People who charge a portable power station from a folding solar panel often find that the plugs don't match. The panel ends in two latching 4 mm solar connectors; the station takes a pair of genderless single-pole plugs side by side. They need a short adapter cable that joins the two, can be fitted by hand outdoors, and can't be connected with its poles swapped. The solar end lies in sun and rain. The plug end stays under cover at the station. Nobody parts either end under load.

Faces it must mate with or copy, in mm:

- Solar, plus: nose 8.0, reaching 22.5 from its shoulder, flats 7.3 apart; the first 4.5 is stepped to 9.2 and carries a ring seal; two sprung hooks catch 8.0 from the shoulder.
- Solar, minus: mouth 9.7 x 5 deep, bore 8.1 x 23 deep, flats 7.4 apart; pin 4.0; hook edges 7.7 behind the rim.
- Genderless pole: 7.9 square, 24.6 long, pitch 7.9; a mated pair is 41 long.

| Need | Target or limit |
|---|---|
| Yearly volume | 200,000 |
| Current, continuous | 13 A |
| Voltage | up to 100 V DC |
| Overall length | 280 to 360 mm |
| Mass | 65 g at most |
| Each solar half | 22 mm wide, 70 mm long at most |
| Room round the plug, behind its mating face | 22 x 12 mm |
| Latched solar halves hold | 80 N |
| Force to free each hook | under 15 N, no tool |
| Force to part the plug pair | 20 to 50 N |
| Pull on one wire | 80 N at a solar half, 40 N at the plug |
| Touch | no live metal within a finger's reach at any open end |
| Fire | housings of live contacts self-extinguishing, V-0 |
| Weather | -20 to 40 °C; mated solar end rainproof |

The designer's answer:

**One wire that becomes two**

The faces are fixed, so my freedom lies in the wire, in what holds the contacts, and in how pulls are kept off the crimps.

The wire comes first. At 13 A, two cores of 1.5 mm² give off 2 x 13² x 0.0123 = 4.2 W per metre. Spread over about 15 mm of girth at 10 W/m²K, that is a rise of 28 K, before the sun adds its share. With 2.5 mm² it is 2.5 W over 19 mm, or 13 K. I take 2.5 mm², 3.66 mm across its PVC, and rate the cable at 15 A.

Two loose cores would tangle and let each be tugged alone. A twin wire stays tidy, but it must part toward the solar halves, and each tug on a leg would tear the web further. So I keep the twin wire and mould a soft PVC block over the split. It fuses with the insulation, which a clipped-on shell would not do. The block is 25.5 mm long and 16 mm wide, with a slotted 12 mm tail that bends both ways. The legs leave it 9° to each side.

**Keeping a tug off the solar crimp**

A moulded sleeve over each solar half would be simple. But soft PVC doesn't bond to polycarbonate, and its plasticiser can crack it; a leak path would stay along the joint. I choose a screwed gland. A silicone seal plugs the housing's mouth, a ring of six claws sits over it, and the nut's cone closes the claws by 0.6 mm. Their teeth sink into the insulation behind the seal, so a pull runs through claws and nut into the housing. I estimate a grip of about 120 N. A flexible tail behind the nut is left out: 20 mm more would make the longer half 82 mm, against the limit of 70.

Brass nuts would be strong, but each has some 2.5 cm³ of material: 21 g against 3 g in plastic. Two would add 36 g and break the mass limit. The nuts are polycarbonate, like the solar housings.

**The latch and its housing**

The plus housing carries the hooks. Each must bend inward 0.7 mm to pass its mate's edge. With an arm 6.1 mm high, loaded 8.2 mm from its root, a 1.6 mm thickness needs about 18 N, which is over the limit. At 1.2 mm it is under 8 N, and the strain is 1.5 x 1.2 x 0.7 / 8.2² = 1.9%. Pinched right in, by 7°, the hook moves about 0.95 mm and the strain reaches 2.5%. Polycarbonate is usually allowed about 2.4% in repeated use, and the notch at the root adds to it. So before release the arms' tips must be thickened inward, to meet the mate sooner, and the arms cycled. Half of the 80 N pull, over the arm's thinnest 0.95 x 6.1 mm, is 7 MPa; its offset of 0.8 mm from the arm's middle adds 40 x 0.8 / 0.92 = 35 MPa of bending. The same offset draws the hook inward, so this wants a test.

The O-ring is a bought 7 x 1.5 mm. Its groove is 7.45 mm across, which leaves 1.125 mm under the 9.7 mm mouth: a squeeze of 25%, slightly less once it is stretched.

Both housings are injection moulded, parted along their axis, with cores from both ends. Windows and pockets open along the pull, and the pockets thin the thick cheeks of the thumb grip.

**Contacts that click in from behind**

A contact needs a ledge to catch behind. Moulded into the bore, that ledge would trap the rear core. So the bore only steps down toward the front, and a sprung steel collar is pressed in afterwards. The contact's two barbs fold as they pass it and spread in front of it. A step in the bore stops the push the other way.

Solid turned contacts would carry far more current than needed. I roll them from tinned CuCr1Zr strip in a progressive die. The socket, 5.4 mm across with a 0.35 mm wall, has about 5.5 mm² of copper; the 4 mm pin with 0.4 mm has 4.5 mm². Between tube and crimp the section falls to about 1.7 and 1.9 mm², under the wire's 2.5, but only within some 12 mm; the heat there is to be tested. A slotted socket would have to be conductor and spring at once. I leave the tube whole and put in a beryllium copper band with six louvres, bowed in to about 3.65 mm round the 4 mm pin. The pin enters the socket by 6.3 mm, and its full diameter passes the louvres' crests.

**The genderless pair**

Each pole has a stamped copper blade over a stainless leaf spring. The mate is the same plug turned over: the humps of the blades ride over each other, press the leaves down and settle behind each other on 35° flanks. I estimate 12 to 16 N to part one pole.

The blade, 3.8 x 0.7 mm, is pushed in from behind until its hook drops over the end of the leaf. A pull on the wire goes from hook to leaf, and from there into a 5 mm wide dam that a hot punch raises behind the leaf. At 40 N the hook's lever of 1.3 mm bends the hump: 40 x 1.3 / 0.31 = 170 MPa, plus 15 MPa of tension. The 2.4 mm wide neck before the crimp, 0.9 mm off the wire's line, sees 40 x 0.9 / 0.2 = 180 MPa, plus 24 MPa of tension. Half-hard copper yields near 250 MPa. At 80 N both would yield.

The hood's side walls go down to about 0.8 mm. Flame-retardant polyamide 6 flows into them readily, and it stakes well. One tool makes red and black. The housings dovetail together, and a bought 2 x 8 mm steel pin lies half in each to stop them from sliding apart. A TPE boot with a 1.2 mm wall stretches over both and shuts the pin in. A rigid shell would need fasteners of its own and would not give with the wires.

**Order of assembly**

Whatever encloses the wire must go on before the crimps.

1. Cut the twin wire, part its legs and mould the block over the split.
2. Slide on boot, nuts, claw rings and seals. Put the band in the socket and bead it in; strip and crimp all four ends.
3. Fit and stake the leaf springs, dovetail the pole housings, insert the pin.
4. Click in the blades and draw the boot forward until its two pips drop into the staking dents.
5. Press collars into the solar housings, fit the O-ring, click in the contacts, seat the seals and claw rings, and tighten the nuts to 1.5 N m.
6. Test continuity, polarity and insulation.

**Against the brief**

| Target | Verdict |
|---|---|
| 200,000 a year | met in the choice of processes: every piece that isn't bought is moulded or stamped |
| 13 A | wire rise of 13 K calculated; crimps and contacts in full sun to be tested |
| 100 V | 4.1 mm between the blades at the open front, but only 0.8 mm of plastic between each blade's tunnel and the steel pin; wire insulated for 600 V; insulation to be tested |
| Poles can't be swapped | met: the two solar halves differ, and the joined pair fits its mate only one way up |
| Length | met, about 318 mm |
| Mass | met, 54 g |
| Solar halves | met, 18.8 mm wide, 56.5 and 62 mm long |
| Room round the plug | the stretched boot fits, at about 19 x 10.3 mm; to be checked with the plug's cover open |
| Latch holds 80 N | about 42 MPa in the arms calculated; to be tested |
| Hook under 15 N | under 8 N calculated; to be tested |
| Plug parts at 20 to 50 N | 24 to 32 N estimated, besides housing friction; to be tested |
| Pull on a wire | to be tested at both ends |
| Touch | solar halves met: socket 6.5 mm deep behind a 4.3 mm hole, pin 9.7 mm deep. Missed at the plug: a fingertip pressed into its opening can touch the blades |
| V-0 | V-0 grades in all four housings; to be tested at the plug's thinnest walls, about 0.6 mm |
| Weather | to be tested |

The plug is the weak end. Its blades lie only 1.2 mm behind an opening of about 4 x 5.6 mm, and the face is unsealed. With a panel in the sun that puts up to 100 V at a fingertip, so the cable can't be released until the plug has a cover that shuts by itself and keeps a finger off the blades. How to hang and spring it has still to be worked out: it must give way as the mate slides over the front 8.2 mm, shut again as the mate leaves, and find room when open, where the boot leaves only 1.7 mm of the 12 mm height. The model still lacks this cover. Neither end can put out an arc, so the load must be off before parting. There is no fuse: a battery that can feed the cable needs its own. And the flats in the minus half refuse a plain round 8 mm nose, should someone's panel have one.

design.py (build123d, millimetres) builds the pieces and their assembly, and ends with product, the parts list, where each made piece names the folder of its shop programs. Its other words: bodies: what moves as one, the first standing still; joins: how the copies of a body hold; joints: a tree, each at 0 in the pose drawn; holds_by: the pair that keeps a setting, or hand, or load; flexible: thin and springy; springs: their two ends; order: each copy with the way it comes from, and how far; show: about six seconds of the product at work; set: formed after fitting; comes_out: pulls right out; flexes: a piece that bends as the hinge; limbs: a latch, tab or flap that bends as part of its piece; yearly: how many are made in a year; spec: the ratings, loads, sizes and flows of such a product; tools: tool points with their payload; harnesses: wires and cables with their ends, holds and runs, cut to length.

FILE: design.py
"""Solar Y adapter cable: a genderless two-pole plug to a pair of latching 4 mm PV connectors."""
from itertools import pairwise
from math import dist, radians, sqrt, tan, tanh

from build123d import *


DRAFT = 0.5
SLOPE = tan(radians(DRAFT))
PLAY, LEAD_IN = 0.1, 0.5
WIRE_D = 3.66  # 2.5 mm2 stranded copper in PVC
WIRE_PITCH = 3.7
AMPS = 15
CRIMP_W, CRIMP_H, CRIMP_R, CRIMP_L = 2.7, 1.1, 0.5, 4.5  # room of a closed B crimp, a sixth under the strands' section
CRIMP_TUCK = 0.8  # how deep the wings' tips turn into the strands

# PV housings; y = 0 is the back of the collar
BODY_D, BODY_FLATS, SLEEVE_D = 18.8, 10, 12
COLLAR_L, WAIST, RIDGE, GRIP_L = 1, (6.4, 7.5), (7.4, 10.3), 12  # thumb grip, as (radius, y)
POCKET_X, POCKET_W, POCKET_WEB = 6.3, 1.8, 1.2
GRIP_POCKET, SLEEVE_POCKET = (4, 11), (13.5, 24.5)
THREAD_D, THREAD_PITCH, SPIGOT_L = 15, 1.5, 11.5
SEAT_D, SEAT_L = 10, 3  # mouth that the cable seal plugs
BARB_ROOM_D, BARB_NECK_D, GUIDE_PLAY = 7.9, 6.5, 0.06

# Socket housing: PV female face
SHOULDER_Y, NOSE_D, NOSE_L, STEP_D, STEP_L = 12.5, 8, 22.5, 9.2, 4.5
NOSE_TIP_Y = SHOULDER_Y + NOSE_L
KEY_FLAT_X = 3.65  # a flat toward each arm: the nose enters only where the hooks meet their passages
LIP_L, ENTRY_D = 6.3, 4.3  # the lip keeps the live socket from a finger
ORING_BORE, ORING_CORD, ORING_Y = 7, 1.5, SHOULDER_Y + 2.7
GROOVE_D, GROOVE_W = 7.45, 1.9
ARM_X, ARM_ROOT, ARM_H, ARM_L, ARM_FILLET = 7.9, 1.2, 6.1, 10.5, 0.5
HOOK_Y, HOOK_H, HOOK_LAND, HOOK_T, HOOK_TIP = 8, 0.7, 0.4, 0.95, 0.4
LATCH_SWING = 7  # degrees, pinched right in; the hook is free from 5.5

# Pin housing: PV male face
PIN_HOUSING_L, MOUTH_D, MOUTH_L, BORE_D, BORE_L = 40.5, 9.7, 5, 8.1, 23
GUIDE_L, MOUTH_FLARE, FLARE_L = 5.5, 0.4, 1  # the flare leads the O-ring in
WINDOW_X, WINDOW_L, PASSAGE_X, PASSAGE_H = 5.7, 6.2, 5.8, 6.4
PASSAGE_FLARE, PASSAGE_FLARE_L = 0.55, 1.4  # leads the hooks in
CATCH_Y = PIN_HOUSING_L - HOOK_Y + 3 * PLAY

# Cap nut; y = 0 is its open end
NUT_L, NUT_GAP, NUT_BAND, NUT_TAPER_L, NUT_END_D, NUT_END_R, NUT_HOLE_D = 20.5, 1, 6, 9, 16.2, 1.2, 7.4
FLUTES, FLUTE_W, FLUTE_DEPTH, FLUTE_PHASE = 12, 2.4, 0.75, 6
NUT_THREAD_L, NUT_CORE_D, NUT_FLOOR, CONE_L = 12, 12, 1.8, 4.2
NUT_TURNS = (SPIGOT_L - NUT_GAP) / THREAD_PITCH
SPIGOT_THREAD = {"male": True, "d": THREAD_D, "pitch": THREAD_PITCH, "from": [0, -SPIGOT_L, 0], "to": [0, 0, 0]}
NUT_THREAD = {"male": False, "d": THREAD_D, "pitch": THREAD_PITCH, "from": [0, 0, 0], "to": [0, -NUT_THREAD_L, 0]}

# Gland as moulded; y = 0 is the end of the spigot. The nut's cone closes the claws by 0.6, so that their teeth
# sink 0.3 into the insulation; the nut then seats on the ring's flange and is tightened to 1.5 N m
SEAL_D, SEAL_L, SEAL_SQUEEZE = 7.2, 5.2, 0.5
CLAW_RING_D, CLAW_RING_L = 13, NUT_THREAD_L + NUT_GAP - SPIGOT_L
CLAW_L, CLAW_T, CLAWS, CLAW_GAP, TOOTH_BORE, TOOTH_L = 7.6, 1, 6, 1, 4.1, 1.4
LUG_W, LUG_T, LUG_L = 2, 1, 0.8  # two lugs in notches of the spigot keep the claws from twisting the wire
CLAW_BORE = [(SEAL_D / 2, 0), (SEAL_D / 2 - PLAY, -SEAL_L), (TOOTH_BORE / 2, TOOTH_L - CLAW_L), (TOOTH_BORE / 2, -CLAW_L)]

# PV contacts; y = 0 is the wire end
PIN_D, PIN_T, PIN_L, PIN_NOSE_D, PIN_NOSE_L = 4, 0.4, 38.5, 2.6, 1.2  # PV male pin
SOCKET_D, SOCKET_T, SOCKET_L = 5.4, 0.35, 35
BEAD_H, BEAD_L = 0.25, 0.6  # lip and bead, rolled in before and behind the contact band
NECK_L, SEAM, BARB_SLOT = 2, 0.1, 0.5
BARB_Y, BARB_L, BARB_ROOT, BARB_H, BARB_REACH = 7, 10, 2.5, 1.6, 3.6  # a pull spreads their tips against the bore
TAIL_L = BARB_Y + BARB_L + BARB_ROOT + BARB_SLOT
RETAINER_D, RETAINER_FREE_D, RETAINER_T, RETAINER_L, RETAINER_FIT = 8.5, 8.6, 0.8, 4, 0.08
TANG_AT, TANG_W, TANG_R, TANG_LEGS = 28, 1.2, 3.2, [(RETAINER_L + 0.1, -8), (0.9, 0)]  # degrees from the seam
STOP_Y = BARB_Y + BARB_L + BARB_ROOT + 2 * PLAY  # the step of the bore that the barbs' roots meet
SOCKET_Y = NOSE_TIP_Y - LIP_L - 2 * PLAY - SOCKET_L
PIN_Y = PIN_HOUSING_L - BORE_L - GUIDE_L - STOP_Y

# Contact band: six louvres on a ring, bowed in to 3.65 round the pin, their tips propped by the socket's bore
LOUVRES, LOUVRE_W, LOUVRE_R, BAND_T, BAND_RING_L, BAND_L = 6, 1.1, 1, 0.2, 2, 9.7
LOUVRE_LEGS = [(BAND_RING_L + 0.2, 2), (4.9, -8), (2.4, 0)]
BAND_R = SOCKET_D / 2 - SOCKET_T - LOUVRE_W  # the ring's corners, outside
BAND_FLAT = BAND_R + LOUVRE_W / 2 / tan(radians(180 / LOUVRES))  # and its flats, from the axis
BAND_Y = SOCKET_L - BEAD_L - BAND_L

# Pole housing; y = 0 is its front. Pitch, length and overlap are those of the 15 to 45 A genderless face
POLE, POLE_L, OVERLAP = 7.9, 24.6, 8.2
HOOD_W, HOOD_H, HOOD_CHAMFER = 7.4, 3.9, 0.6
TONGUE_W, TONGUE_H, TONGUE_LIP, TONGUE_CHAMFER = 5.6, 2.9, 0.85, 0.4
RAMP_H, RAMP_ANGLE = 1.1, 28  # the tongue's lip clears the mate's hump
TUNNEL_W, TUNNEL_FLOOR, TUNNEL_ROOF, TUNNEL_END, WALL_END, WIRE_ROOM = 4.3, -2.2, 1.15, 21.5, 10, 5.4
DOVETAIL_Y, DOVETAIL_END, DOVETAIL_H, DOVETAIL_W, DOVETAIL_FLANK = 12.5, 23, 0.6, 2.4, 50
LOCK_Y, LOCK_D, LOCK_L = 10.4, 2, 8  # ISO 2338 pin: it keys the dovetail and doesn't wedge it
STAKE_Y, STAKE_W, STAKE_LAND, DENT_L, DENT_H = 19.8, 5, 0.9, 1.3, 0.8  # the dam behind the leaf and the dent under it

# Blade and leaf spring, in the pole housing's frame; legs are (straight, turn after it), from the rear
BLADE_W, BLADE_NECK, BLADE_T, BLADE_R, BLADE_CRIMP_Y = 3.8, 2.4, 0.7, 0.7, TUNNEL_END - CRIMP_L
BLADE_LEGS = [(7.5, 45), (0.8, -45), (2.35, -35), (0.72, 53), (0.72, 87)]  # step, shank, detent, tip, hook curled past square
EAR_W, BLADE_RELIEF = 5.1, 0.6  # ears that stop the blade at the ends of their grooves
LEAF_W, LEAF_T, LEAF_R, LEAF_ROOT_W, LEAF_ROOT_L, LEAF_FREE = 3.8, 0.6, 2.4, 5.6, 4.5, 1.2
LEAF_LEGS = [(LEAF_ROOT_L + 0.3, -3.65), (9.7, 1.5), (2.95, 0)]
GROOVE_Y = STAKE_Y - LEAF_ROOT_L
BLADE_WIRE_Z = TUNNEL_FLOOR + LEAF_T + BLADE_T + CRIMP_H / 2
BLADE_BACK_Z = BLADE_WIRE_Z + CRIMP_H / 2 + BLADE_T
BLADE_SWING = 2  # degrees, as its hump rides over the mate's

# Boot as moulded, 5% under the girth of the poles, in their frame; sections are (width, height, corner radius) outside
BOOT_END, BOOT_SHOULDER, BOOT_BLEND, BOOT_WALL, BOOT_NECK_TAPER = 42.5, 26.8, 1.6, 1.2, 3.3
BOOT_MOUTH, BOOT_NECK = (18, 9.4, 1.8), (9.6, 6.8, 3.2)
PIP_W, PIP_L, PIP_H = 4, 1, 0.6  # inside; they drop into the dents that staking leaves under the poles

# Y block; y = 0 is where its tail begins
BLOCK_W, BLOCK_L, BLOCK_H, BLOCK_R, BLOCK_DRAFT = 16, 25.5, 10.4, 0.6, 1.5
RELIEF_L, RELIEF_END_W, RELIEF_END_H, RELIEF_R, RIB_R = 12, 11.6, 8.8, 2, 0.5
SLOTS, SLOT_W, SLOT_PITCH, SIDE_WEB, TOP_WEB, SKIN = 4, 1.4, 3, 2.4, 3.8, 1
PIN_HOLE_D, PIN_HOLES = 1.7, [(0, 5.5), (-4.3, 20), (4.3, 20)]
SPLAY, SPLAY_Y, SPLAY_R = 9, 21.5, 12

BLOCK_AT = Pos(0.5, 0, BLOCK_H / 2) * Rot(Z=1.5)
PLUG_AT = Pos(4.1, -149.2, BOOT_MOUTH[1] / 2) * Rot(Z=2.5)
SOCKET_AT = Pos(-20.5, 133.7, BODY_D / 2) * Rot(Z=9.5)
PIN_AT = Pos(17.6, 124.8, BODY_D / 2) * Rot(Z=-6.5)
RED_AT, BLACK_AT = (PLUG_AT * Pos(X=side * POLE / 2) for side in (-1, 1))
POLES = [(1, "red", RED_AT), (2, "black", BLACK_AT)]
HALVES = [(1, "socket", SOCKET_AT), (2, "pin", PIN_AT)]
CONTACTS = ["Blade contact-1", "Blade contact-2", "Socket contact-1", "Pin contact-1"]
BLADE_CRIMPS = [at * Pos(0, BLADE_CRIMP_Y, BLADE_WIRE_Z) * Rot(Y=180) for at in (RED_AT, BLACK_AT)]
PV_CRIMPS = [SOCKET_AT * Pos(Y=SOCKET_Y), PIN_AT * Pos(Y=PIN_Y)]


def across(y):
    """The plane square to the axis at y, with X and Z as its own x and y; it faces -Y."""
    return Plane.XZ.offset(-y)


def turned(points):
    """A solid of revolution about Y through points (radius, y)."""
    with BuildPart() as solid:
        with BuildSketch():
            Polygon(*points, align=None)
        revolve(axis=Axis.Y)
    return solid.part


def bar(width, z0, z1, y0, y1, taper=0.0, corner=0.0):
    """A bar from y0 to y1 that narrows by the taper on its way, with chamfered long edges."""
    with BuildPart() as solid:
        with BuildSketch(across(y0)) as section:
            with Locations((0, (z0 + z1) / 2)):
                Rectangle(width, z1 - z0)
            if corner:
                chamfer(section.vertices(), corner)
        with BuildSketch(across(y1)) as section:
            less = 2 * abs(y1 - y0) * tan(radians(taper))
            with Locations((0, (z0 + z1) / 2)):
                Rectangle(width - less, z1 - z0 - less)
            if corner:
                chamfer(section.vertices(), corner)
        loft(ruled=True)
    return solid.part


def folded(start, legs, radius, thickness, width):
    """A strip that runs forward from start (y, z) through its legs."""
    with BuildPart() as strip:
        with BuildSketch(Plane.YZ):
            with BuildLine():
                at, heading = start, 180
                for length, turn in legs:
                    leg = PolarLine(at, length, heading)
                    if turn:
                        at = JernArc(leg @ 1, leg % 1, radius + thickness / 2, turn) @ 1
                    heading += turn
            trace(line_width=thickness)
        extrude(amount=width / 2, both=True)
    return strip.part


def crimp_form(wall=0.0):
    """The strands in a closed B crimp, or with its wall the outside of the barrel."""
    lobe_x, lobe_z = CRIMP_W / 2 - CRIMP_R, CRIMP_H / 2 - CRIMP_R
    with BuildSketch() as form:
        with Locations((0, -lobe_z)):
            SlotCenterToCenter(2 * lobe_x, 2 * (CRIMP_R + wall))
        with Locations((0, CRIMP_H / 2 - CRIMP_TUCK + wall)):
            Rectangle(2 * lobe_x, CRIMP_W, align=(Align.CENTER, Align.MIN), mode=Mode.SUBTRACT)
        with GridLocations(2 * lobe_x, 0, 2, 1):
            SlotCenterToCenter(2 * lobe_z, 2 * (CRIMP_R + wall), rotation=90)
    return form.sketch


def crimp_section(wall):
    with BuildSketch() as section:
        add(crimp_form(wall))
        Rectangle(CRIMP_W / 2, CRIMP_H / 2)  # the wings, pressed back to back
        add(crimp_form(), mode=Mode.SUBTRACT)
    return section.sketch


def channel(width, floor, top, corner):
    """The outline of a U, filled."""
    with BuildSketch() as section:
        with Locations((0, floor)):
            if 2 * corner < width:
                RectangleRounded(width, 2 * width, corner, align=(Align.CENTER, Align.MIN))
            else:
                with Locations((0, width)):
                    SlotOverall(2 * width, width, rotation=90)
            Rectangle(2 * width, top - floor, align=(Align.CENTER, Align.MIN), mode=Mode.INTERSECT)
    return section.sketch


def pv_body(length, pockets):
    """What both PV housings share outside: spigot, collar, thumb grip and cored cheeks."""
    r = BODY_D / 2
    with BuildPart() as body:
        with BuildSketch(across(COLLAR_L / 2)) as section:
            Rectangle(2 * BODY_D, BODY_FLATS)
            Circle(SLEEVE_D / 2)
            fillet([v for v in section.vertices() if abs(v.X) < SLEEVE_D / 2], 3)
        extrude(amount=COLLAR_L / 2 - length)
        with BuildSketch():
            with BuildLine():
                Polyline(WAIST, RIDGE, (SLEEVE_D / 2 - 0.4, GRIP_L), (0, GRIP_L), (0, -SPIGOT_L), (THREAD_D / 2 - 0.8, -SPIGOT_L),
                         (THREAD_D / 2, 0.8 - SPIGOT_L), (THREAD_D / 2, -2 * PLAY), (r + PLAY, 0), (r + PLAY, COLLAR_L))
                TangentArc(WAIST, (r + PLAY, COLLAR_L), tangent=(0, -1))
            make_face()
        revolve(axis=Axis.Y)
        Cylinder(r, 3 * length, rotation=(90, 0, 0), mode=Mode.INTERSECT)
        for side in (Plane.XY, Plane.XY.rotated((0, 180, 0))):
            with BuildSketch(side.offset(POCKET_WEB / 2)):
                for y0, y1 in pockets:
                    with Locations((-POCKET_X, (y0 + y1) / 2), (POCKET_X, (y0 + y1) / 2)):
                        Rectangle(POCKET_W, y1 - y0)
            extrude(amount=r, taper=-DRAFT, mode=Mode.SUBTRACT)
        with BuildSketch():  # notches for the claw ring's lugs
            with Locations((0, -SPIGOT_L)):
                Rectangle(LUG_W + 2 * PLAY, 2 * (LUG_L + PLAY))
        extrude(amount=r, both=True, taper=-DRAFT, mode=Mode.SUBTRACT)
    return body.part


def rear_bore(contact_y):
    """(radius, y) from the rear: seats of seal and retaining collar, then the room of the barbs"""
    seat_y, fit_r = contact_y + BARB_Y - PLAY, (RETAINER_D - RETAINER_FIT) / 2
    return [(0, -SPIGOT_L), (SEAT_D / 2 + 0.3, -SPIGOT_L), (SEAT_D / 2, 0.6 - SPIGOT_L), (SEAT_D / 2, SEAT_L - SPIGOT_L),
            (fit_r + 0.2, SEAT_L - SPIGOT_L), (fit_r, seat_y - RETAINER_L), (fit_r, seat_y),
            (BARB_ROOM_D / 2, seat_y), (BARB_NECK_D / 2, contact_y + STOP_Y)]


def socket_bore():
    """The rear bore and the guide of the socket, up to the nose's lip"""
    lip_y, stop_y, guide_r = NOSE_TIP_Y - LIP_L, SOCKET_Y + STOP_Y, SOCKET_D / 2 + GUIDE_PLAY
    return turned([*rear_bore(SOCKET_Y), (guide_r + (lip_y - stop_y) * SLOPE / 2, stop_y), (guide_r, lip_y), (0, lip_y)])


def socket_entry():
    tip, r = NOSE_TIP_Y, ENTRY_D / 2
    return turned([(0, tip - LIP_L), (r, tip - LIP_L), (r + LIP_L * SLOPE, tip - LEAD_IN), (r + LEAD_IN, tip), (0, tip)])


def make_socket_housing():
    tip, step_y = NOSE_TIP_Y, SHOULDER_Y + STEP_L
    groove = (ORING_Y - GROOVE_W / 2, ORING_Y + GROOVE_W / 2)
    with BuildPart() as housing:
        add(pv_body(SHOULDER_Y, [GRIP_POCKET]))
        for side in (-1, 1):  # draft of the shoulder
            split(bisect_by=Plane((0, SHOULDER_Y, side * STEP_D / 4), z_dir=(0, -1, -side * 2 * SLOPE)))
        add(turned([(0, GRIP_L), (STEP_D / 2, GRIP_L), (STEP_D / 2, groove[0]), (GROOVE_D / 2, groove[0]), (GROOVE_D / 2, groove[1]),
                    (STEP_D / 2, groove[1]), (STEP_D / 2, step_y), (NOSE_D / 2, step_y), (NOSE_D / 2, tip), (0, tip)]))
        fillet(housing.edges().sort_by(Axis.Y)[-1], 0.5)
        add([socket_bore(), socket_entry()], mode=Mode.SUBTRACT)
        with BuildSketch(across(step_y)):  # key flats
            Polygon((KEY_FLAT_X, 0), (KEY_FLAT_X - NOSE_D * SLOPE, -NOSE_D), (NOSE_D, 0), (KEY_FLAT_X - NOSE_D * SLOPE, NOSE_D), align=None)
            mirror(about=Plane.YZ)
        extrude(amount=-NOSE_L, mode=Mode.SUBTRACT)
        with BuildPart() as arms:
            with BuildSketch() as arm:
                with Locations((ARM_X, SHOULDER_Y)):
                    Polygon((-ARM_ROOT, 0), (0, 0), (0, HOOK_Y), (HOOK_H, HOOK_Y), (HOOK_H, HOOK_Y + HOOK_LAND),
                            (-HOOK_TIP, ARM_L), (-2 * HOOK_TIP, ARM_L), (-HOOK_T, HOOK_Y), align=None)
                with Locations((ARM_X - ARM_ROOT / 2, SHOULDER_Y - ARM_FILLET / 2)):
                    Rectangle(ARM_ROOT + 2 * ARM_FILLET + PLAY, ARM_FILLET)
                fillet(arm.vertices().group_by(Axis.Y)[1].sort_by(Axis.X)[1:3], ARM_FILLET)
            extrude(amount=ARM_H / 2)
            draft(arms.faces().filter_by(Axis.Z, reverse=True), Plane.XY, DRAFT)
            mirror(about=Plane.XY)
            mirror(about=Plane.YZ)
    return housing.part


def pin_housing_mouth():
    """The room for the mate's nose and latch arms"""
    face, floor, passage_w = PIN_HOUSING_L, PIN_HOUSING_L - BORE_L, ARM_X - PASSAGE_X
    passage = bar(passage_w, -PASSAGE_H / 2, PASSAGE_H / 2, CATCH_Y - PLAY, face, -DRAFT)
    with BuildPart() as mouth:
        add(turned([(0, floor), (BORE_D / 2, floor), (BORE_D / 2 + BORE_L * SLOPE, face), (0, face)]))
        add(bar(2 * KEY_FLAT_X + BORE_D - NOSE_D, -BORE_D, BORE_D, floor, face, -DRAFT / 2), mode=Mode.INTERSECT)  # key flats
        add(turned([(0, face - MOUTH_L), (MOUTH_D / 2, face - MOUTH_L), (MOUTH_D / 2, face - FLARE_L),
                    (MOUTH_D / 2 + MOUTH_FLARE, face), (0, face)]))
        with GridLocations(2 * PASSAGE_X + passage_w, 0, 2, 1):
            add(passage)
        for side in (-1, 1):
            for y, flare in ((face - PASSAGE_FLARE_L, 0), (face, PASSAGE_FLARE)):
                with BuildSketch(across(y)):
                    with Locations((side * (ARM_X + (flare - ARM_ROOT) / 2), 0)):
                        Rectangle(ARM_ROOT + flare, PASSAGE_H + flare / 10)
            loft()
    return mouth.part


def pin_bore():
    """The rear bore and the guide of the pin"""
    floor, guide_r = PIN_HOUSING_L - BORE_L, PIN_D / 2 + GUIDE_PLAY
    return turned([*rear_bore(PIN_Y), (guide_r + GUIDE_L * SLOPE / 2, floor - GUIDE_L), (guide_r, floor), (0, floor)])


def make_pin_housing():
    with BuildPart() as housing:
        add(pv_body(PIN_HOUSING_L, [GRIP_POCKET, SLEEVE_POCKET]))
        add(pin_housing_mouth(), mode=Mode.SUBTRACT)
        add(pin_bore(), mode=Mode.SUBTRACT)
        with BuildSketch():  # latch windows
            with Locations([(side * (WINDOW_X + BODY_D / 4), CATCH_Y - WINDOW_L / 2) for side in (-1, 1)]):
                Rectangle(BODY_D / 2, WINDOW_L)
        extrude(amount=BODY_D / 2, both=True, taper=-DRAFT, mode=Mode.SUBTRACT)
    return housing.part


def make_cap_nut():
    r, floor = BODY_D / 2, NUT_FLOOR - NUT_L
    with BuildPart() as nut:
        with BuildSketch() as section:
            with BuildLine():
                side = Line((r, 0), (r - (NUT_L - NUT_TAPER_L) * SLOPE, NUT_TAPER_L - NUT_L))
                TangentArc(side @ 1, (NUT_END_D / 2, -NUT_L), tangent=side % 1)
                Polyline((NUT_END_D / 2, -NUT_L), (NUT_HOLE_D / 2, -NUT_L), (NUT_HOLE_D / 2, floor),
                         (NUT_CORE_D / 2 - PLAY, floor + CONE_L), (NUT_CORE_D / 2, -NUT_THREAD_L),
                         (THREAD_D / 2, -NUT_THREAD_L), (THREAD_D / 2, 0), (r, 0))
            make_face()
            fillet(section.vertices().group_by(Axis.Y)[0].sort_by(Axis.X)[-1], NUT_END_R)
        revolve(axis=Axis.Y)
        flute = bar(FLUTE_W, r - FLUTE_DEPTH, r + 1, -NUT_BAND, -NUT_L, -DRAFT)
        with Locations([Rot(Y=k * 360 / FLUTES) for k in range(FLUTES)]):
            add(flute, mode=Mode.SUBTRACT)
    return nut.part


def make_cable_seal():
    bore_r, plug_r, plug_l = (WIRE_D - SEAL_SQUEEZE) / 2, (SEAT_D + SEAL_SQUEEZE) / 2, SEAT_L + SEAL_SQUEEZE
    with BuildPart() as seal:
        add(turned([(bore_r, -SEAL_L), (SEAL_D / 2, -SEAL_L), (SEAL_D / 2, 0), (plug_r, 0), (plug_r, plug_l), (bore_r, plug_l)]))
        rims = seal.edges().filter_by(GeomType.CIRCLE).group_by(Axis.Y)
        chamfer(rims[0] + rims[-1], 0.4)
    return seal.part


def make_claw_ring():
    r, rim = SEAL_D / 2 + CLAW_T, CLAW_RING_D / 2
    slot = bar(CLAW_GAP, TOOTH_BORE / 4, CLAW_RING_D, -CLAW_RING_L, -CLAW_L, -DRAFT)
    lug = bar(LUG_W, rim - PLAY - LUG_T, rim - PLAY, 0, LUG_L, DRAFT)
    with BuildPart() as ring:
        add(turned([*CLAW_BORE, (r, -CLAW_L), (r + PLAY, -CLAW_RING_L), (rim - PLAY / 2, -CLAW_RING_L), (rim, 0)]))
        fillet(ring.edges().filter_by(GeomType.CIRCLE).group_by(Axis.Y)[-2].sort_by(SortBy.RADIUS)[0], 0.4)
        with Locations([Rot(Y=k * 360 / CLAWS) for k in range(CLAWS)]):
            add(slot, mode=Mode.SUBTRACT)
        with Locations(Rot(Y=0), Rot(Y=180)):
            add(lug)
    return ring.part


def make_retainer():
    """A rolled spring ring whose seam stays open when it is pressed in; each end trails a tang that bites into the bore."""
    r = (RETAINER_D - RETAINER_T) / 2
    tang = folded((0, r), TANG_LEGS, TANG_R, RETAINER_T, TANG_W)
    with BuildPart() as ring:
        with BuildSketch(across(0)):
            with BuildLine():
                CenterArc((0, 0), r, 90 + TANG_AT, 360 - 2 * TANG_AT)
            trace(line_width=RETAINER_T)
        extrude(amount=RETAINER_L)
        with Locations([Rot(Y=side * TANG_AT) * Pos(X=-side * TANG_W / 2) for side in (-1, 1)]):
            add(tang)
    return ring.part


def pv_contact(d, t, outside, open_wings):
    """A tube rolled shut along outside, (radius, y); two barbs on a trough; a B crimp, or its wings as they leave the die."""
    r, root_y, neck_y = d / 2, BARB_Y + BARB_L, CRIMP_L + NECK_L
    outside = [(r, neck_y), *outside]
    with BuildPart() as contact:
        add(turned([*outside, *[(x - t, y) for x, y in reversed(outside)]]))
        add([bar(SEAM, 0, d, 0, outside[-1][1]), bar(2 * d, 0, d, 0, TAIL_L), bar(2 * d, -BARB_SLOT, d, 0, root_y)], mode=Mode.SUBTRACT)
        with BuildSketch():
            Polygon((r, root_y), (r, root_y + BARB_ROOT), (r - t, root_y + BARB_ROOT), (r - t, root_y),
                    (BARB_REACH - t, BARB_Y), (BARB_REACH, BARB_Y), align=None)
            mirror(about=Plane.YZ)
        extrude(amount=BARB_H)
        if open_wings:  # as wide as the tube
            for length, top in ((neck_y, CRIMP_R), (CRIMP_L, open_wings)):
                with BuildSketch(across(length)):
                    add(channel(d, -r, top, r))
                    add(channel(d - 2 * t, t - r, top, r), mode=Mode.SUBTRACT)
                extrude(amount=length)
        else:
            with BuildPart():  # neck
                for wall, mode in ((t, Mode.ADD), (0, Mode.SUBTRACT)):
                    with BuildSketch(across(CRIMP_L)):
                        add(channel(CRIMP_W + 2 * wall, -CRIMP_H / 2 - wall, r, CRIMP_R + wall))
                    with BuildSketch(across(neck_y)):
                        add(channel(d - 2 * (t - wall), t - wall - r, r, r))
                    loft(mode=mode)
                split(bisect_by=Plane.XY.offset(CRIMP_R), keep=Keep.BOTTOM)
            with BuildSketch(across(CRIMP_L)):
                add(crimp_section(t))
            extrude(amount=CRIMP_L)
    return contact.part


def make_pin_contact(open_wings=0.0):
    """The die can't taper the nose: it is swaged at the crimp press"""
    nose = [(PIN_D / 2, PIN_L - PIN_NOSE_L), (PIN_NOSE_D / 2, PIN_L)]
    return pv_contact(PIN_D, PIN_T, [(PIN_D / 2, PIN_L)] if open_wings else nose, open_wings)


def make_socket_contact(open_wings=0.0):
    r = SOCKET_D / 2
    rolled = [(r, BAND_Y - 2 * BEAD_L), (r - BEAD_H, BAND_Y - BEAD_L), (r, BAND_Y), (r, BAND_Y + BAND_L), (r - BEAD_H, SOCKET_L)]
    return pv_contact(SOCKET_D, SOCKET_T, [(r, SOCKET_L)] if open_wings else rolled, open_wings)


def make_contact_band():
    """y = 0 is the back of its ring; the louvres run toward -Y."""
    louvre = folded((0, BAND_FLAT - BAND_T / 2), LOUVRE_LEGS, LOUVRE_R, BAND_T, LOUVRE_W)
    with BuildPart() as band:
        with BuildSketch(across(0)):  # the ring's corners; the last is left out as its seam
            with BuildLine():
                for k in range(1, LOUVRES):
                    angle = k * 360 / LOUVRES
                    CenterArc(Vector(LOUVRE_W, 0).rotate(Axis.Z, angle), BAND_R - BAND_T / 2, angle - 180 / LOUVRES, 360 / LOUVRES)
            trace(line_width=BAND_T)
        extrude(amount=BAND_RING_L)
        with Locations([Rot(Y=k * 360 / LOUVRES) for k in range(LOUVRES)]):
            add(louvre)
    return band.part


def make_o_ring():
    with BuildPart() as ring:
        Torus((ORING_BORE + ORING_CORD) / 2, ORING_CORD / 2)
    return ring.part


def pole_tunnel():
    """The blade's tunnel under the inner wall, the grooves of leaf and ears, and the funnel that leads them in"""
    sill, funnel_y = TUNNEL_FLOOR - PLAY, STAKE_Y + STAKE_LAND - 2 * PLAY
    # width, floor and floor at the mouth, of the tunnel and of the ears' grooves
    passages = [(TUNNEL_W, sill, -WIRE_ROOM / 2), (EAR_W + PLAY, 0, -LEAD_IN)]
    with BuildPart() as tunnel:
        add(bar(TUNNEL_W, TUNNEL_FLOOR, TUNNEL_ROOF, GROOVE_Y, TONGUE_LIP, DRAFT))
        with BuildSketch(Plane.YZ):
            Polygon((0, BLADE_BACK_Z), (WALL_END, BLADE_BACK_Z), (WALL_END + 1, TUNNEL_ROOF), (0, TUNNEL_ROOF), align=None)
        extrude(amount=POLE, both=True, mode=Mode.SUBTRACT)
        for width, floor, mouth in passages:
            passage = bar(width, floor, TUNNEL_ROOF, GROOVE_Y, funnel_y, -DRAFT)
            add(passage)
            with BuildSketch(across(POLE_L), mode=Mode.PRIVATE) as end:
                with Locations((0, WIRE_ROOM / 2)):
                    Rectangle(WIRE_ROOM, WIRE_ROOM / 2 - mouth, align=(Align.CENTER, Align.MAX))
            loft([passage.faces().sort_by(Axis.Y)[-1], end.sketch.face()])
        with BuildPart():  # the roof of the leaf's grooves stays level, to hold its root down
            add(bar(LEAF_ROOT_W + PLAY, sill, 0, GROOVE_Y, POLE_L, -DRAFT))
            split(bisect_by=Plane.XY.offset(TUNNEL_FLOOR + LEAF_T), keep=Keep.BOTTOM)
            add(bar(WIRE_ROOM - LEAD_IN, sill, TUNNEL_FLOOR + LEAF_T, POLE_L - 2, POLE_L, -15))
    return tunnel.part


def make_pole_housing(staked=True):
    half, foot, leaf_top = POLE / 2, TUNNEL_FLOOR - 3 * PLAY, TUNNEL_FLOOR + LEAF_T
    with BuildPart() as housing:
        add(bar(HOOD_W, -HOOD_H, HOOD_H, OVERLAP, 0, DRAFT, HOOD_CHAMFER))
        add(bar(TONGUE_W, -TONGUE_H, TONGUE_H, OVERLAP, 0, -DRAFT, TONGUE_CHAMFER), mode=Mode.SUBTRACT)
        split(bisect_by=Plane.XY.offset(PLAY))
        with BuildPart() as tongue:
            add(bar(TONGUE_W - PLAY, -TONGUE_H, TONGUE_H, OVERLAP, 0, DRAFT, TONGUE_CHAMFER))
            split(bisect_by=Plane.XY.offset(-PLAY), keep=Keep.BOTTOM)
            split(bisect_by=Plane.XY.offset(-RAMP_H).rotated((RAMP_ANGLE, 0, 0)), keep=Keep.BOTTOM)
        for end in (OVERLAP, POLE_L):
            add(bar(POLE, -half, half, DOVETAIL_Y, end, DRAFT, TONGUE_CHAMFER))
        chamfer(housing.edges().group_by(Axis.Y)[-1], 0.2)
        for x, play, end, mode in ((half, 0, DOVETAIL_END, Mode.ADD), (-half, PLAY / 2, POLE_L, Mode.SUBTRACT)):
            with BuildSketch(across(end)):  # dovetail and its groove
                with Locations((x + DOVETAIL_H + play, 0)):
                    Trapezoid(DOVETAIL_W + 4 * play, 2 * DOVETAIL_H, DOVETAIL_FLANK, rotation=90, align=(Align.CENTER, Align.MIN))
            extrude(amount=end - DOVETAIL_Y, mode=mode)
        add(pole_tunnel(), mode=Mode.SUBTRACT)
        with Locations((-half, LOCK_Y), (half, LOCK_Y)):
            Cylinder(LOCK_D / 2 + 0.02, POLE, mode=Mode.SUBTRACT)
        if staked:  # a hot punch from below raises a dam behind the leaf; its back is a ramp for the crimp
            with BuildSketch(Plane.YZ):
                Polygon((STAKE_Y, foot), (TUNNEL_END, foot), (STAKE_Y + STAKE_LAND, leaf_top), (STAKE_Y, leaf_top), align=None)
            extrude(amount=STAKE_W / 2, both=True)
            add(bar(STAKE_W, -half, DENT_H - half, STAKE_Y, STAKE_Y + DENT_L), mode=Mode.SUBTRACT)
    return housing.part


def make_blade(open_wings=0.0):
    ear_y, relief_y = GROOVE_Y + PLAY, BLADE_CRIMP_Y - BLADE_RELIEF
    with BuildPart() as blade:
        add(folded((BLADE_CRIMP_Y, BLADE_BACK_Z - BLADE_T / 2), BLADE_LEGS, BLADE_R, BLADE_T, BLADE_W))
        split(bisect_by=across(relief_y))
        for width, y0, y1 in ((EAR_W, ear_y, relief_y), (BLADE_NECK, relief_y, BLADE_CRIMP_Y)):
            add(bar(width, BLADE_BACK_Z - BLADE_T, BLADE_BACK_Z, y0, y1))
        with BuildSketch(across(TUNNEL_END)):
            with Locations(Pos(Y=BLADE_WIRE_Z) * Rot(Z=180)):
                if open_wings:
                    for wall, mode in ((BLADE_T, Mode.ADD), (0, Mode.SUBTRACT)):
                        corner = BLADE_R + wall
                        add(channel(BLADE_NECK + 2 * corner, -CRIMP_H / 2 - wall, BLADE_R + open_wings - CRIMP_H / 2, corner), mode=mode)
                else:
                    add(crimp_section(BLADE_T))
        extrude(amount=CRIMP_L)
    return blade.part


def make_strands():
    """The stripped end of a wire, as its crimp has pressed it."""
    with BuildPart() as strands:
        with BuildSketch(across(CRIMP_L)):
            add(crimp_form(0.02))
        extrude(amount=CRIMP_L)
    return strands.part


def make_leaf_spring():
    with BuildPart() as leaf:
        add(folded((STAKE_Y, TUNNEL_FLOOR + LEAF_T / 2), LEAF_LEGS, LEAF_R, LEAF_T, LEAF_W))
        add(bar(LEAF_ROOT_W, TUNNEL_FLOOR, TUNNEL_FLOOR + LEAF_T, GROOVE_Y, STAKE_Y))
    return leaf.part


def make_locking_pin():
    with BuildPart() as pin:
        Cylinder(LOCK_D / 2, LOCK_L, align=(Align.CENTER, Align.CENTER, Align.MIN))
        chamfer(pin.edges().filter_by(GeomType.CIRCLE), 0.2)
    return pin.part


def boot_form(wall=0.0):
    """The boot's outside, or with its wall the room in it: a sleeve that flows into a tapered neck."""
    with BuildPart() as form:
        for k in range(31):
            y = OVERLAP + (BOOT_END - OVERLAP) * k / 30
            share = (1 + tanh((y - BOOT_SHOULDER) / BOOT_BLEND)) / 2
            grow = share * (BOOT_END - y) * tan(radians(BOOT_NECK_TAPER)) - (1 - share) * (y - OVERLAP) * SLOPE - wall
            width, height, corner = (a + (b - a) * share for a, b in zip(BOOT_MOUTH, BOOT_NECK))
            with BuildSketch(across(y)):
                RectangleRounded(width + 2 * grow, height + 2 * grow, corner + grow)
        loft()
    return form.part


def boot_room():
    with BuildPart() as room:
        add(boot_form(BOOT_WALL))
        with Locations([(side * POLE / 2, STAKE_Y + PLAY + PIP_L / 2, BOOT_WALL - BOOT_MOUTH[1] / 2 + PLAY) for side in (-1, 1)]):
            Box(PIP_W, PIP_L, 2 * PIP_H, mode=Mode.SUBTRACT)
    return room.part


def make_boot():
    with BuildPart() as boot:
        add(boot_form())
        add(boot_room(), mode=Mode.SUBTRACT)
    return boot.part


def wires_in_block(beyond=0.0):
    """The two wires as they lie in the Y block: side by side, then splayed."""
    with BuildPart() as wires:
        with BuildLine():
            twin = Line((WIRE_PITCH / 2, -RELIEF_L - beyond), (WIRE_PITCH / 2, SPLAY_Y))
            bend = JernArc(twin @ 1, twin % 1, SPLAY_R, -SPLAY)
            PolarLine(bend @ 1, BLOCK_L - SPLAY_Y + beyond, 90 - SPLAY)
        with BuildSketch(Plane(twin @ 0, z_dir=twin % 0)):
            Circle(WIRE_D / 2)
        sweep()
        mirror(about=Plane.YZ)
        add(bar(1, -0.6, 0.6, -RELIEF_L - beyond, SPLAY_Y))  # web of the twin wire
    return wires.part


def relief_form(inset=0.0):
    """The upper half of the Y block's tail, unslotted."""
    with BuildPart() as form:
        for y, width, height in ((0, BLOCK_W - BLOCK_R, BLOCK_H - BLOCK_R), (-RELIEF_L, RELIEF_END_W, RELIEF_END_H)):
            with BuildSketch(across(y)) as section:
                Trapezoid(width - 2 * inset, height / 2 - inset, 90 - BLOCK_DRAFT, align=(Align.CENTER, Align.MIN))
                fillet(section.vertices().group_by(Axis.Y)[-1], RELIEF_R)
        loft()
    return form.part


def make_y_block(hollow=True):
    slots = [-SLOT_W / 2 - k * SLOT_PITCH for k in range(SLOTS)]
    with BuildPart() as block:
        for y in slots:  # a rounded rib behind each slot
            with BuildPart() as rib:
                with BuildSketch():
                    with Locations((0, y - SLOT_PITCH / 2)):
                        Rectangle(BLOCK_W, SLOT_PITCH - SLOT_W)
                extrude(amount=BLOCK_H, taper=BLOCK_DRAFT)
                add(relief_form(), mode=Mode.INTERSECT)
                fillet([edge for edge in rib.edges() if edge.center().Z > PLAY and abs((edge % 0.5).Y) < 0.5], RIB_R)
        with BuildPart():  # webs cross the slots at the sides and at top and bottom in turn
            for k, y in enumerate(slots):
                with Locations((0, y)):
                    Box(TOP_WEB if k % 2 else BLOCK_W, SLOT_PITCH, BLOCK_H if k % 2 else SIDE_WEB)
            add(relief_form(PLAY / 2), mode=Mode.INTERSECT)
        with BuildSketch(across(BLOCK_R)):  # skin over the wires
            SlotCenterToCenter(WIRE_PITCH, WIRE_D + 2 * SKIN)
        extrude(amount=RELIEF_L)
        with BuildPart() as body:
            with BuildSketch():
                Rectangle(BLOCK_W, BLOCK_L, align=(Align.CENTER, Align.MIN))
            extrude(amount=BLOCK_H / 2, taper=BLOCK_DRAFT)
            fillet(body.edges().filter_by_position(Axis.Z, 1, BLOCK_H), BLOCK_R)
        Box(BLOCK_W - 2 * BLOCK_R, BLOCK_R, SIDE_WEB)
        split(bisect_by=Plane.XY)
        for x, y in PIN_HOLES:  # left by the mould's pins, whose rims pinch the wires from above and below
            aside = abs(abs(x) - WIRE_PITCH / 2) - PIN_HOLE_D / 2
            with BuildSketch(Plane((x, y, sqrt((WIRE_D / 2 - PLAY) ** 2 - aside ** 2)))):
                Circle(PIN_HOLE_D / 2)
            extrude(amount=BLOCK_H, taper=-BLOCK_DRAFT, mode=Mode.SUBTRACT)
        mirror(about=Plane.XY)
        if hollow:
            add(wires_in_block(1), mode=Mode.SUBTRACT)
    return block.part


def point(at, x=0.0, y=0.0, z=0.0):
    return [round(v, 3) for v in (at * Pos(x, y, z)).position]


def way(at, x=0.0, y=1.0, z=0.0):
    return [round(v, 6) for v in (at * Pos(x, y, z)).position - at.position]


def threading_steps(n, at):
    """Nut, claw ring and seal go onto the wire from its end, before the contact is crimped."""
    return [{"put": [f"{name}-{n}"], "from": way(at), "travel": 30} for name in ("Cap nut", "Claw ring", "Cable seal")]


def solar_steps(n, half, at):
    """The housing with its collar goes over the contact, and the nut is run onto it."""
    steps = [{"put": [f"{half.title()} housing-1"]}, {"put": [f"Retaining collar-{n}"], "from": way(at, y=-1), "travel": 20}]
    return [{"group": f"{half} body", "steps": steps}, {"put": [f"@{half} body"], "from": way(at), "travel": 50}]


def taut(*points):
    return round(sum(dist(a, b) for a, b in pairwise(points)), 2)


def lead(n, net, colour, pole_at, solar_at, contact_y):
    """One unbroken wire, from its blade through boot, Y block and gland to its PV contact."""
    def crimp(k, family, at, out):
        return {"on": CONTACTS[k - 1], "drawn": f"Stripped wire end-{k}", "by": family, "at": at, "out": out,
                "after": f"@crimp {k}", "fitted_in_place": True}

    side = 2 * n - 3
    x = side * WIRE_PITCH / 2
    leg_at = BLOCK_AT * Pos(x + side * SPLAY_R, SPLAY_Y) * Rot(Z=-side * SPLAY) * Pos(-side * SPLAY_R, 1)
    pole, solar = point(pole_at, 0, TUNNEL_END, BLADE_WIRE_Z), point(solar_at, 0, contact_y)
    bow = [point(pole_at, 0, POLE_L, BLADE_WIRE_Z), point(PLUG_AT, x, BOOT_SHOULDER + 7)]
    neck, twin = point(PLUG_AT, x, BOOT_END - 1), [point(BLOCK_AT, x, -RELIEF_L), point(BLOCK_AT, x, SPLAY_Y - 2)]
    block, gland = point(leg_at), point(solar_at, 0, -SPIGOT_L - SEAL_L / 2)
    return {"name": f"{colour.title()} lead", "after": "Y block-1",
            "ends": {"pole": crimp(n, "Powerpole 1", pole, way(pole_at)), "solar": crimp(n + 2, "MC4", solar, way(solar_at, y=-1))},
            "holds": {"neck": {"by": "Boot-1", "at": neck, "along": way(PLUG_AT), "after": "Boot-1"},
                      "block": {"by": "Y block-1", "at": block, "along": way(leg_at)},
                      "gland": {"by": f"Cable seal-{n}", "at": gland, "along": way(solar_at), "after": f"Cable seal-{n}"}},
            "runs": [["pole", taut(pole, *bow, neck), *bow, "neck"],
                     {"via": ["neck", taut(neck, *twin, block), *twin, "block"], "dressed": True},
                     ["block", taut(block, gland), "gland", taut(gland, solar), "solar"]],
            "wires": [[net, "pole.1", "solar.1", f"2.5 mm2 600 V {colour}", AMPS]]}


if __name__ == "__main__":
    cap_nut, cable_seal, claw_ring, retainer = make_cap_nut(), make_cable_seal(), make_claw_ring(), make_retainer()
    pole_housing, blade, leaf_spring, strands = make_pole_housing(), make_blade(), make_leaf_spring(), make_strands()
    assembly = Compound(children=[
        BLOCK_AT * make_y_block(),  # Y block-1
        SOCKET_AT * make_socket_housing(),  # Socket housing-1
        PV_CRIMPS[0] * make_socket_contact(),  # Socket contact-1
        PV_CRIMPS[0] * Pos(Y=BAND_Y) * Rot(Z=180) * Rot(Y=90) * make_contact_band(),  # Contact band-1
        SOCKET_AT * Pos(Y=ORING_Y) * Rot(X=90) * make_o_ring(),  # O-ring-1
        PIN_AT * make_pin_housing(),  # Pin housing-1
        PV_CRIMPS[1] * make_pin_contact(),  # Pin contact-1
        *[at * Pos(Y=BARB_Y - PLAY) * retainer for at in PV_CRIMPS],  # Retaining collar
        *[at * Pos(Y=-SPIGOT_L) * cable_seal for at in (SOCKET_AT, PIN_AT)],  # Cable seal
        *[at * Pos(Y=-SPIGOT_L) * claw_ring for at in (SOCKET_AT, PIN_AT)],  # Claw ring
        *[at * Pos(Y=-NUT_GAP) * Rot(Y=FLUTE_PHASE) * cap_nut for at in (SOCKET_AT, PIN_AT)],  # Cap nut
        RED_AT * pole_housing,  # Red pole housing-1
        BLACK_AT * pole_housing,  # Black pole housing-1
        *[at * blade for at in (RED_AT, BLACK_AT)],  # Blade contact
        *[at * leaf_spring for at in (RED_AT, BLACK_AT)],  # Leaf spring
        *[at * strands for at in BLADE_CRIMPS + PV_CRIMPS],  # Stripped wire end
        PLUG_AT * Pos(0, LOCK_Y, -LOCK_L / 2) * make_locking_pin(),  # Locking pin-1
        PLUG_AT * make_boot(),  # Boot-1
    ])

product = {
    "name": "Solar Y adapter cable",
    "yearly": 200000,
    "pieces": {
        # a soft grade, 80 Shore A, which fuses with the wires' PVC
        "Y block": {"folder": "y_block", "material": "PVC", "finish": "black rubber"},
        "Socket housing": {"folder": "socket_housing", "material": "PC V0", "finish": "black plastic", "threads": [SPIGOT_THREAD]},
        "Pin housing": {"folder": "pin_housing", "material": "PC V0", "finish": "black plastic", "threads": [SPIGOT_THREAD]},
        # both of connector strip in spring temper, R480
        "Socket contact": {"folder": "socket_contact", "material": "copper CuCr1Zr", "finish": "tin", "set": True},
        "Pin contact": {"folder": "pin_contact", "material": "copper CuCr1Zr", "finish": "tin", "set": True},
        "Contact band": {"folder": "contact_band", "material": "beryllium copper", "finish": "tin", "flexible": True},
        "O-ring": {"bought": "ORING 7x1.5", "material": "silicone", "finish": "#e8432b plastic"},
        "Retaining collar": {"folder": "retainer", "material": "stainless spring steel 301", "finish": "stainless steel", "flexible": True},
        "Cable seal": {"folder": "cable_seal", "material": "silicone", "finish": "black rubber"},
        "Claw ring": {"folder": "claw_ring", "material": "PA6 V0", "finish": "black plastic", "flexible": True},
        "Cap nut": {"folder": "cap_nut", "material": "PC V0", "finish": "black plastic", "threads": [NUT_THREAD]},
        "Red pole housing": {"folder": "pole_housing", "material": "PA6 V0", "finish": "#e01b1b plastic", "set": True},
        "Black pole housing": {"folder": "pole_housing", "material": "PA6 V0", "finish": "black plastic", "set": True},
        "Blade contact": {"folder": "blade", "material": "copper ETP", "finish": "tin", "set": True},
        "Leaf spring": {"folder": "leaf_spring", "material": "stainless spring steel 301", "finish": "stainless steel", "flexible": True},
        # the bared ends of the two leads, not bought apart from them
        "Stripped wire end": {"bought": "tinned copper strands of the 2.5 mm2 wire", "material": "copper", "finish": "tin"},
        "Locking pin": {"bought": "ISO2338 2x8", "material": "stainless steel", "finish": "stainless steel"},
        "Boot": {"folder": "boot", "material": "TPE", "finish": "black plastic"},
    },
    "bodies": {"cable": [], "socket nut": ["Cap nut-1"], "pin nut": ["Cap nut-2"],
               **{f"{colour} contact": [f"Blade contact-{n}", f"Stripped wire end-{n}"] for n, colour, _ in POLES}},
    "joins": [["Retaining collar-1", "Socket housing-1", "press"], ["Retaining collar-2", "Pin housing-1", "press"],
              ["Socket contact-1", "Retaining collar-1", "snap"], ["Pin contact-1", "Retaining collar-2", "snap"],
              ["Socket contact-1", "Contact band-1", "stake"],
              ["Red pole housing-1", "Leaf spring-1", "stake"], ["Black pole housing-1", "Leaf spring-2", "stake"],
              ["Leaf spring-1", "Blade contact-1", "snap"], ["Leaf spring-2", "Blade contact-2", "snap"],
              *[[contact, f"Stripped wire end-{n}", "crimp"] for n, contact in enumerate(CONTACTS, 1)],
              ["Cable seal-1", "Socket housing-1", "press"], ["Cable seal-2", "Pin housing-1", "press"],
              ["Claw ring-1", "Cable seal-1", "clamp"], ["Claw ring-2", "Cable seal-2", "clamp"],
              # the boot is stretched round both poles as one, and shuts the pin in between them
              ["Boot-1", "Red pole housing-1", "press"], ["Boot-1", "Black pole housing-1", "press"]],
    "joints": [*[{"name": f"{half} gland", "type": "screw", "on": "cable", "moves": f"{half} nut", "at": point(at), "axis": way(at, y=-1),
                  "pitch": THREAD_PITCH, "range": [0, NUT_TURNS * 360], "comes_out": True,
                  "holds_by": [f"Cap nut-{n}", f"Claw ring-{n}"]} for n, half, at in HALVES],
               # a blade has no pivot: it stays stiff and rocks on its crimp as the leaf gives
               *[{"name": f"{colour} blade", "type": "hinge", "on": "cable", "moves": f"{colour} contact", "flexes": f"Leaf spring-{n}",
                  "at": point(at, 0, BLADE_CRIMP_Y, TUNNEL_FLOOR + LEAF_T), "axis": way(at, 1, 0),
                  "range": [0, BLADE_SWING]} for n, colour, at in POLES]],
    "springs": [{"copy": f"Leaf spring-{n}", "from": ["cable", point(at, 0, STAKE_Y, TUNNEL_FLOOR + LEAF_T / 2)],
                 "to": [f"{colour} contact", point(at, 0, STAKE_Y - sum(leg[0] for leg in LEAF_LEGS), -BLADE_T - LEAF_T / 2)]}
                for n, colour, at in POLES],
    "limbs": [{"name": name, "of": "Socket housing-1", "at": point(SOCKET_AT, side * (ARM_X - ARM_ROOT / 2), SHOULDER_Y + ARM_FILLET),
               "axis": [0, 0, side], "range": [0, LATCH_SWING],
               "box": [[side * ARM_X - 1.5, SHOULDER_Y + ARM_FILLET, -ARM_H], [side * ARM_X + 1.5, SHOULDER_Y + ARM_L + 1, ARM_H]]}
              for name, side in (("left latch", -1), ("right latch", 1))],
    # one twin wire, parted at both ends, as two leads side by side
    "harnesses": [lead(1, "PV+", "red", RED_AT, SOCKET_AT, SOCKET_Y), lead(2, "PV-", "black", BLACK_AT, PIN_AT, PIN_Y)],
    "order": [{"put": ["Y block-1"]},
              {"put": ["Boot-1"], "from": way(PLUG_AT, y=-1), "travel": 40},
              *threading_steps(1, SOCKET_AT), *threading_steps(2, PIN_AT),
              {"group": "socket", "steps": [{"put": ["Contact band-1"]},
                                            {"put": ["Socket contact-1"], "from": way(SOCKET_AT, y=-1), "travel": 12}]},
              *[{"group": f"crimp {n}", "steps": [{"put": [f"Stripped wire end-{n}"]},
                                                  {"put": ["@socket" if n == 3 else contact], "from": [0, 0, 1 if n < 3 else -1], "travel": 6}]}
                for n, contact in enumerate(CONTACTS, 1)],
              *[{"put": [f"@crimp {n}"], "from": way(at, y=-1), "travel": 25} for n, _, at in POLES],
              *[{"put": [f"@crimp {n + 2}"], "from": way(at), "travel": 25} for n, _, at in HALVES],
              *[{"group": f"pole {n}", "steps": [{"put": [f"Leaf spring-{n}"]},
                                                 {"put": [f"{colour.title()} pole housing-1"], "from": way(at, y=-1), "travel": 25}]}
                for n, colour, at in POLES],
              {"group": "pair", "steps": [{"put": ["@pole 1"]}, {"put": ["@pole 2"], "from": way(PLUG_AT, y=-1), "travel": 25},
                                          {"put": ["Locking pin-1"], "from": [0, 0, 1], "travel": 10}]},
              {"put": ["@pair"], "from": way(PLUG_AT, y=-1), "travel": 25},
              *solar_steps(*HALVES[0]), *solar_steps(*HALVES[1]),
              {"put": ["O-ring-1"], "from": way(SOCKET_AT), "travel": 25}],
    "show": [{"move": {"left latch": LATCH_SWING, "right latch": LATCH_SWING,
                       "red blade": BLADE_SWING, "black blade": BLADE_SWING}, "seconds": 1},
             {"move": {"left latch": 0, "right latch": 0, "red blade": 0, "black blade": 0}, "seconds": 0.5},
             {"move": {"socket gland": NUT_TURNS * 360, "pin gland": NUT_TURNS * 360}, "seconds": 2.3},
             {"move": {"socket gland": 0, "pin gland": 0}, "seconds": 2.3}],
    "spec": {"volts": 600, "amps": AMPS, "hz": 0, "ka": 0.02, "watts_lost": 1.5, "cooling": "AN", "grams": 54,  # with the wires
             "swap": {"pull": way(PLUG_AT), "grip": "Boot-1", "release": "detent", "live": False, "tools": False},  # no end breaks a load
             "mates": [["Socket housing-1", "PV female", point(SOCKET_AT, y=SHOULDER_Y), way(SOCKET_AT)],
                       ["Pin housing-1", "PV male", point(PIN_AT, y=PIN_HOUSING_L), way(PIN_AT)],
                       *[[f"{colour.title()} pole housing-1", "genderless pole", point(at, y=OVERLAP / 2), way(at, y=-1)]
                         for _, colour, at in POLES]]},
}
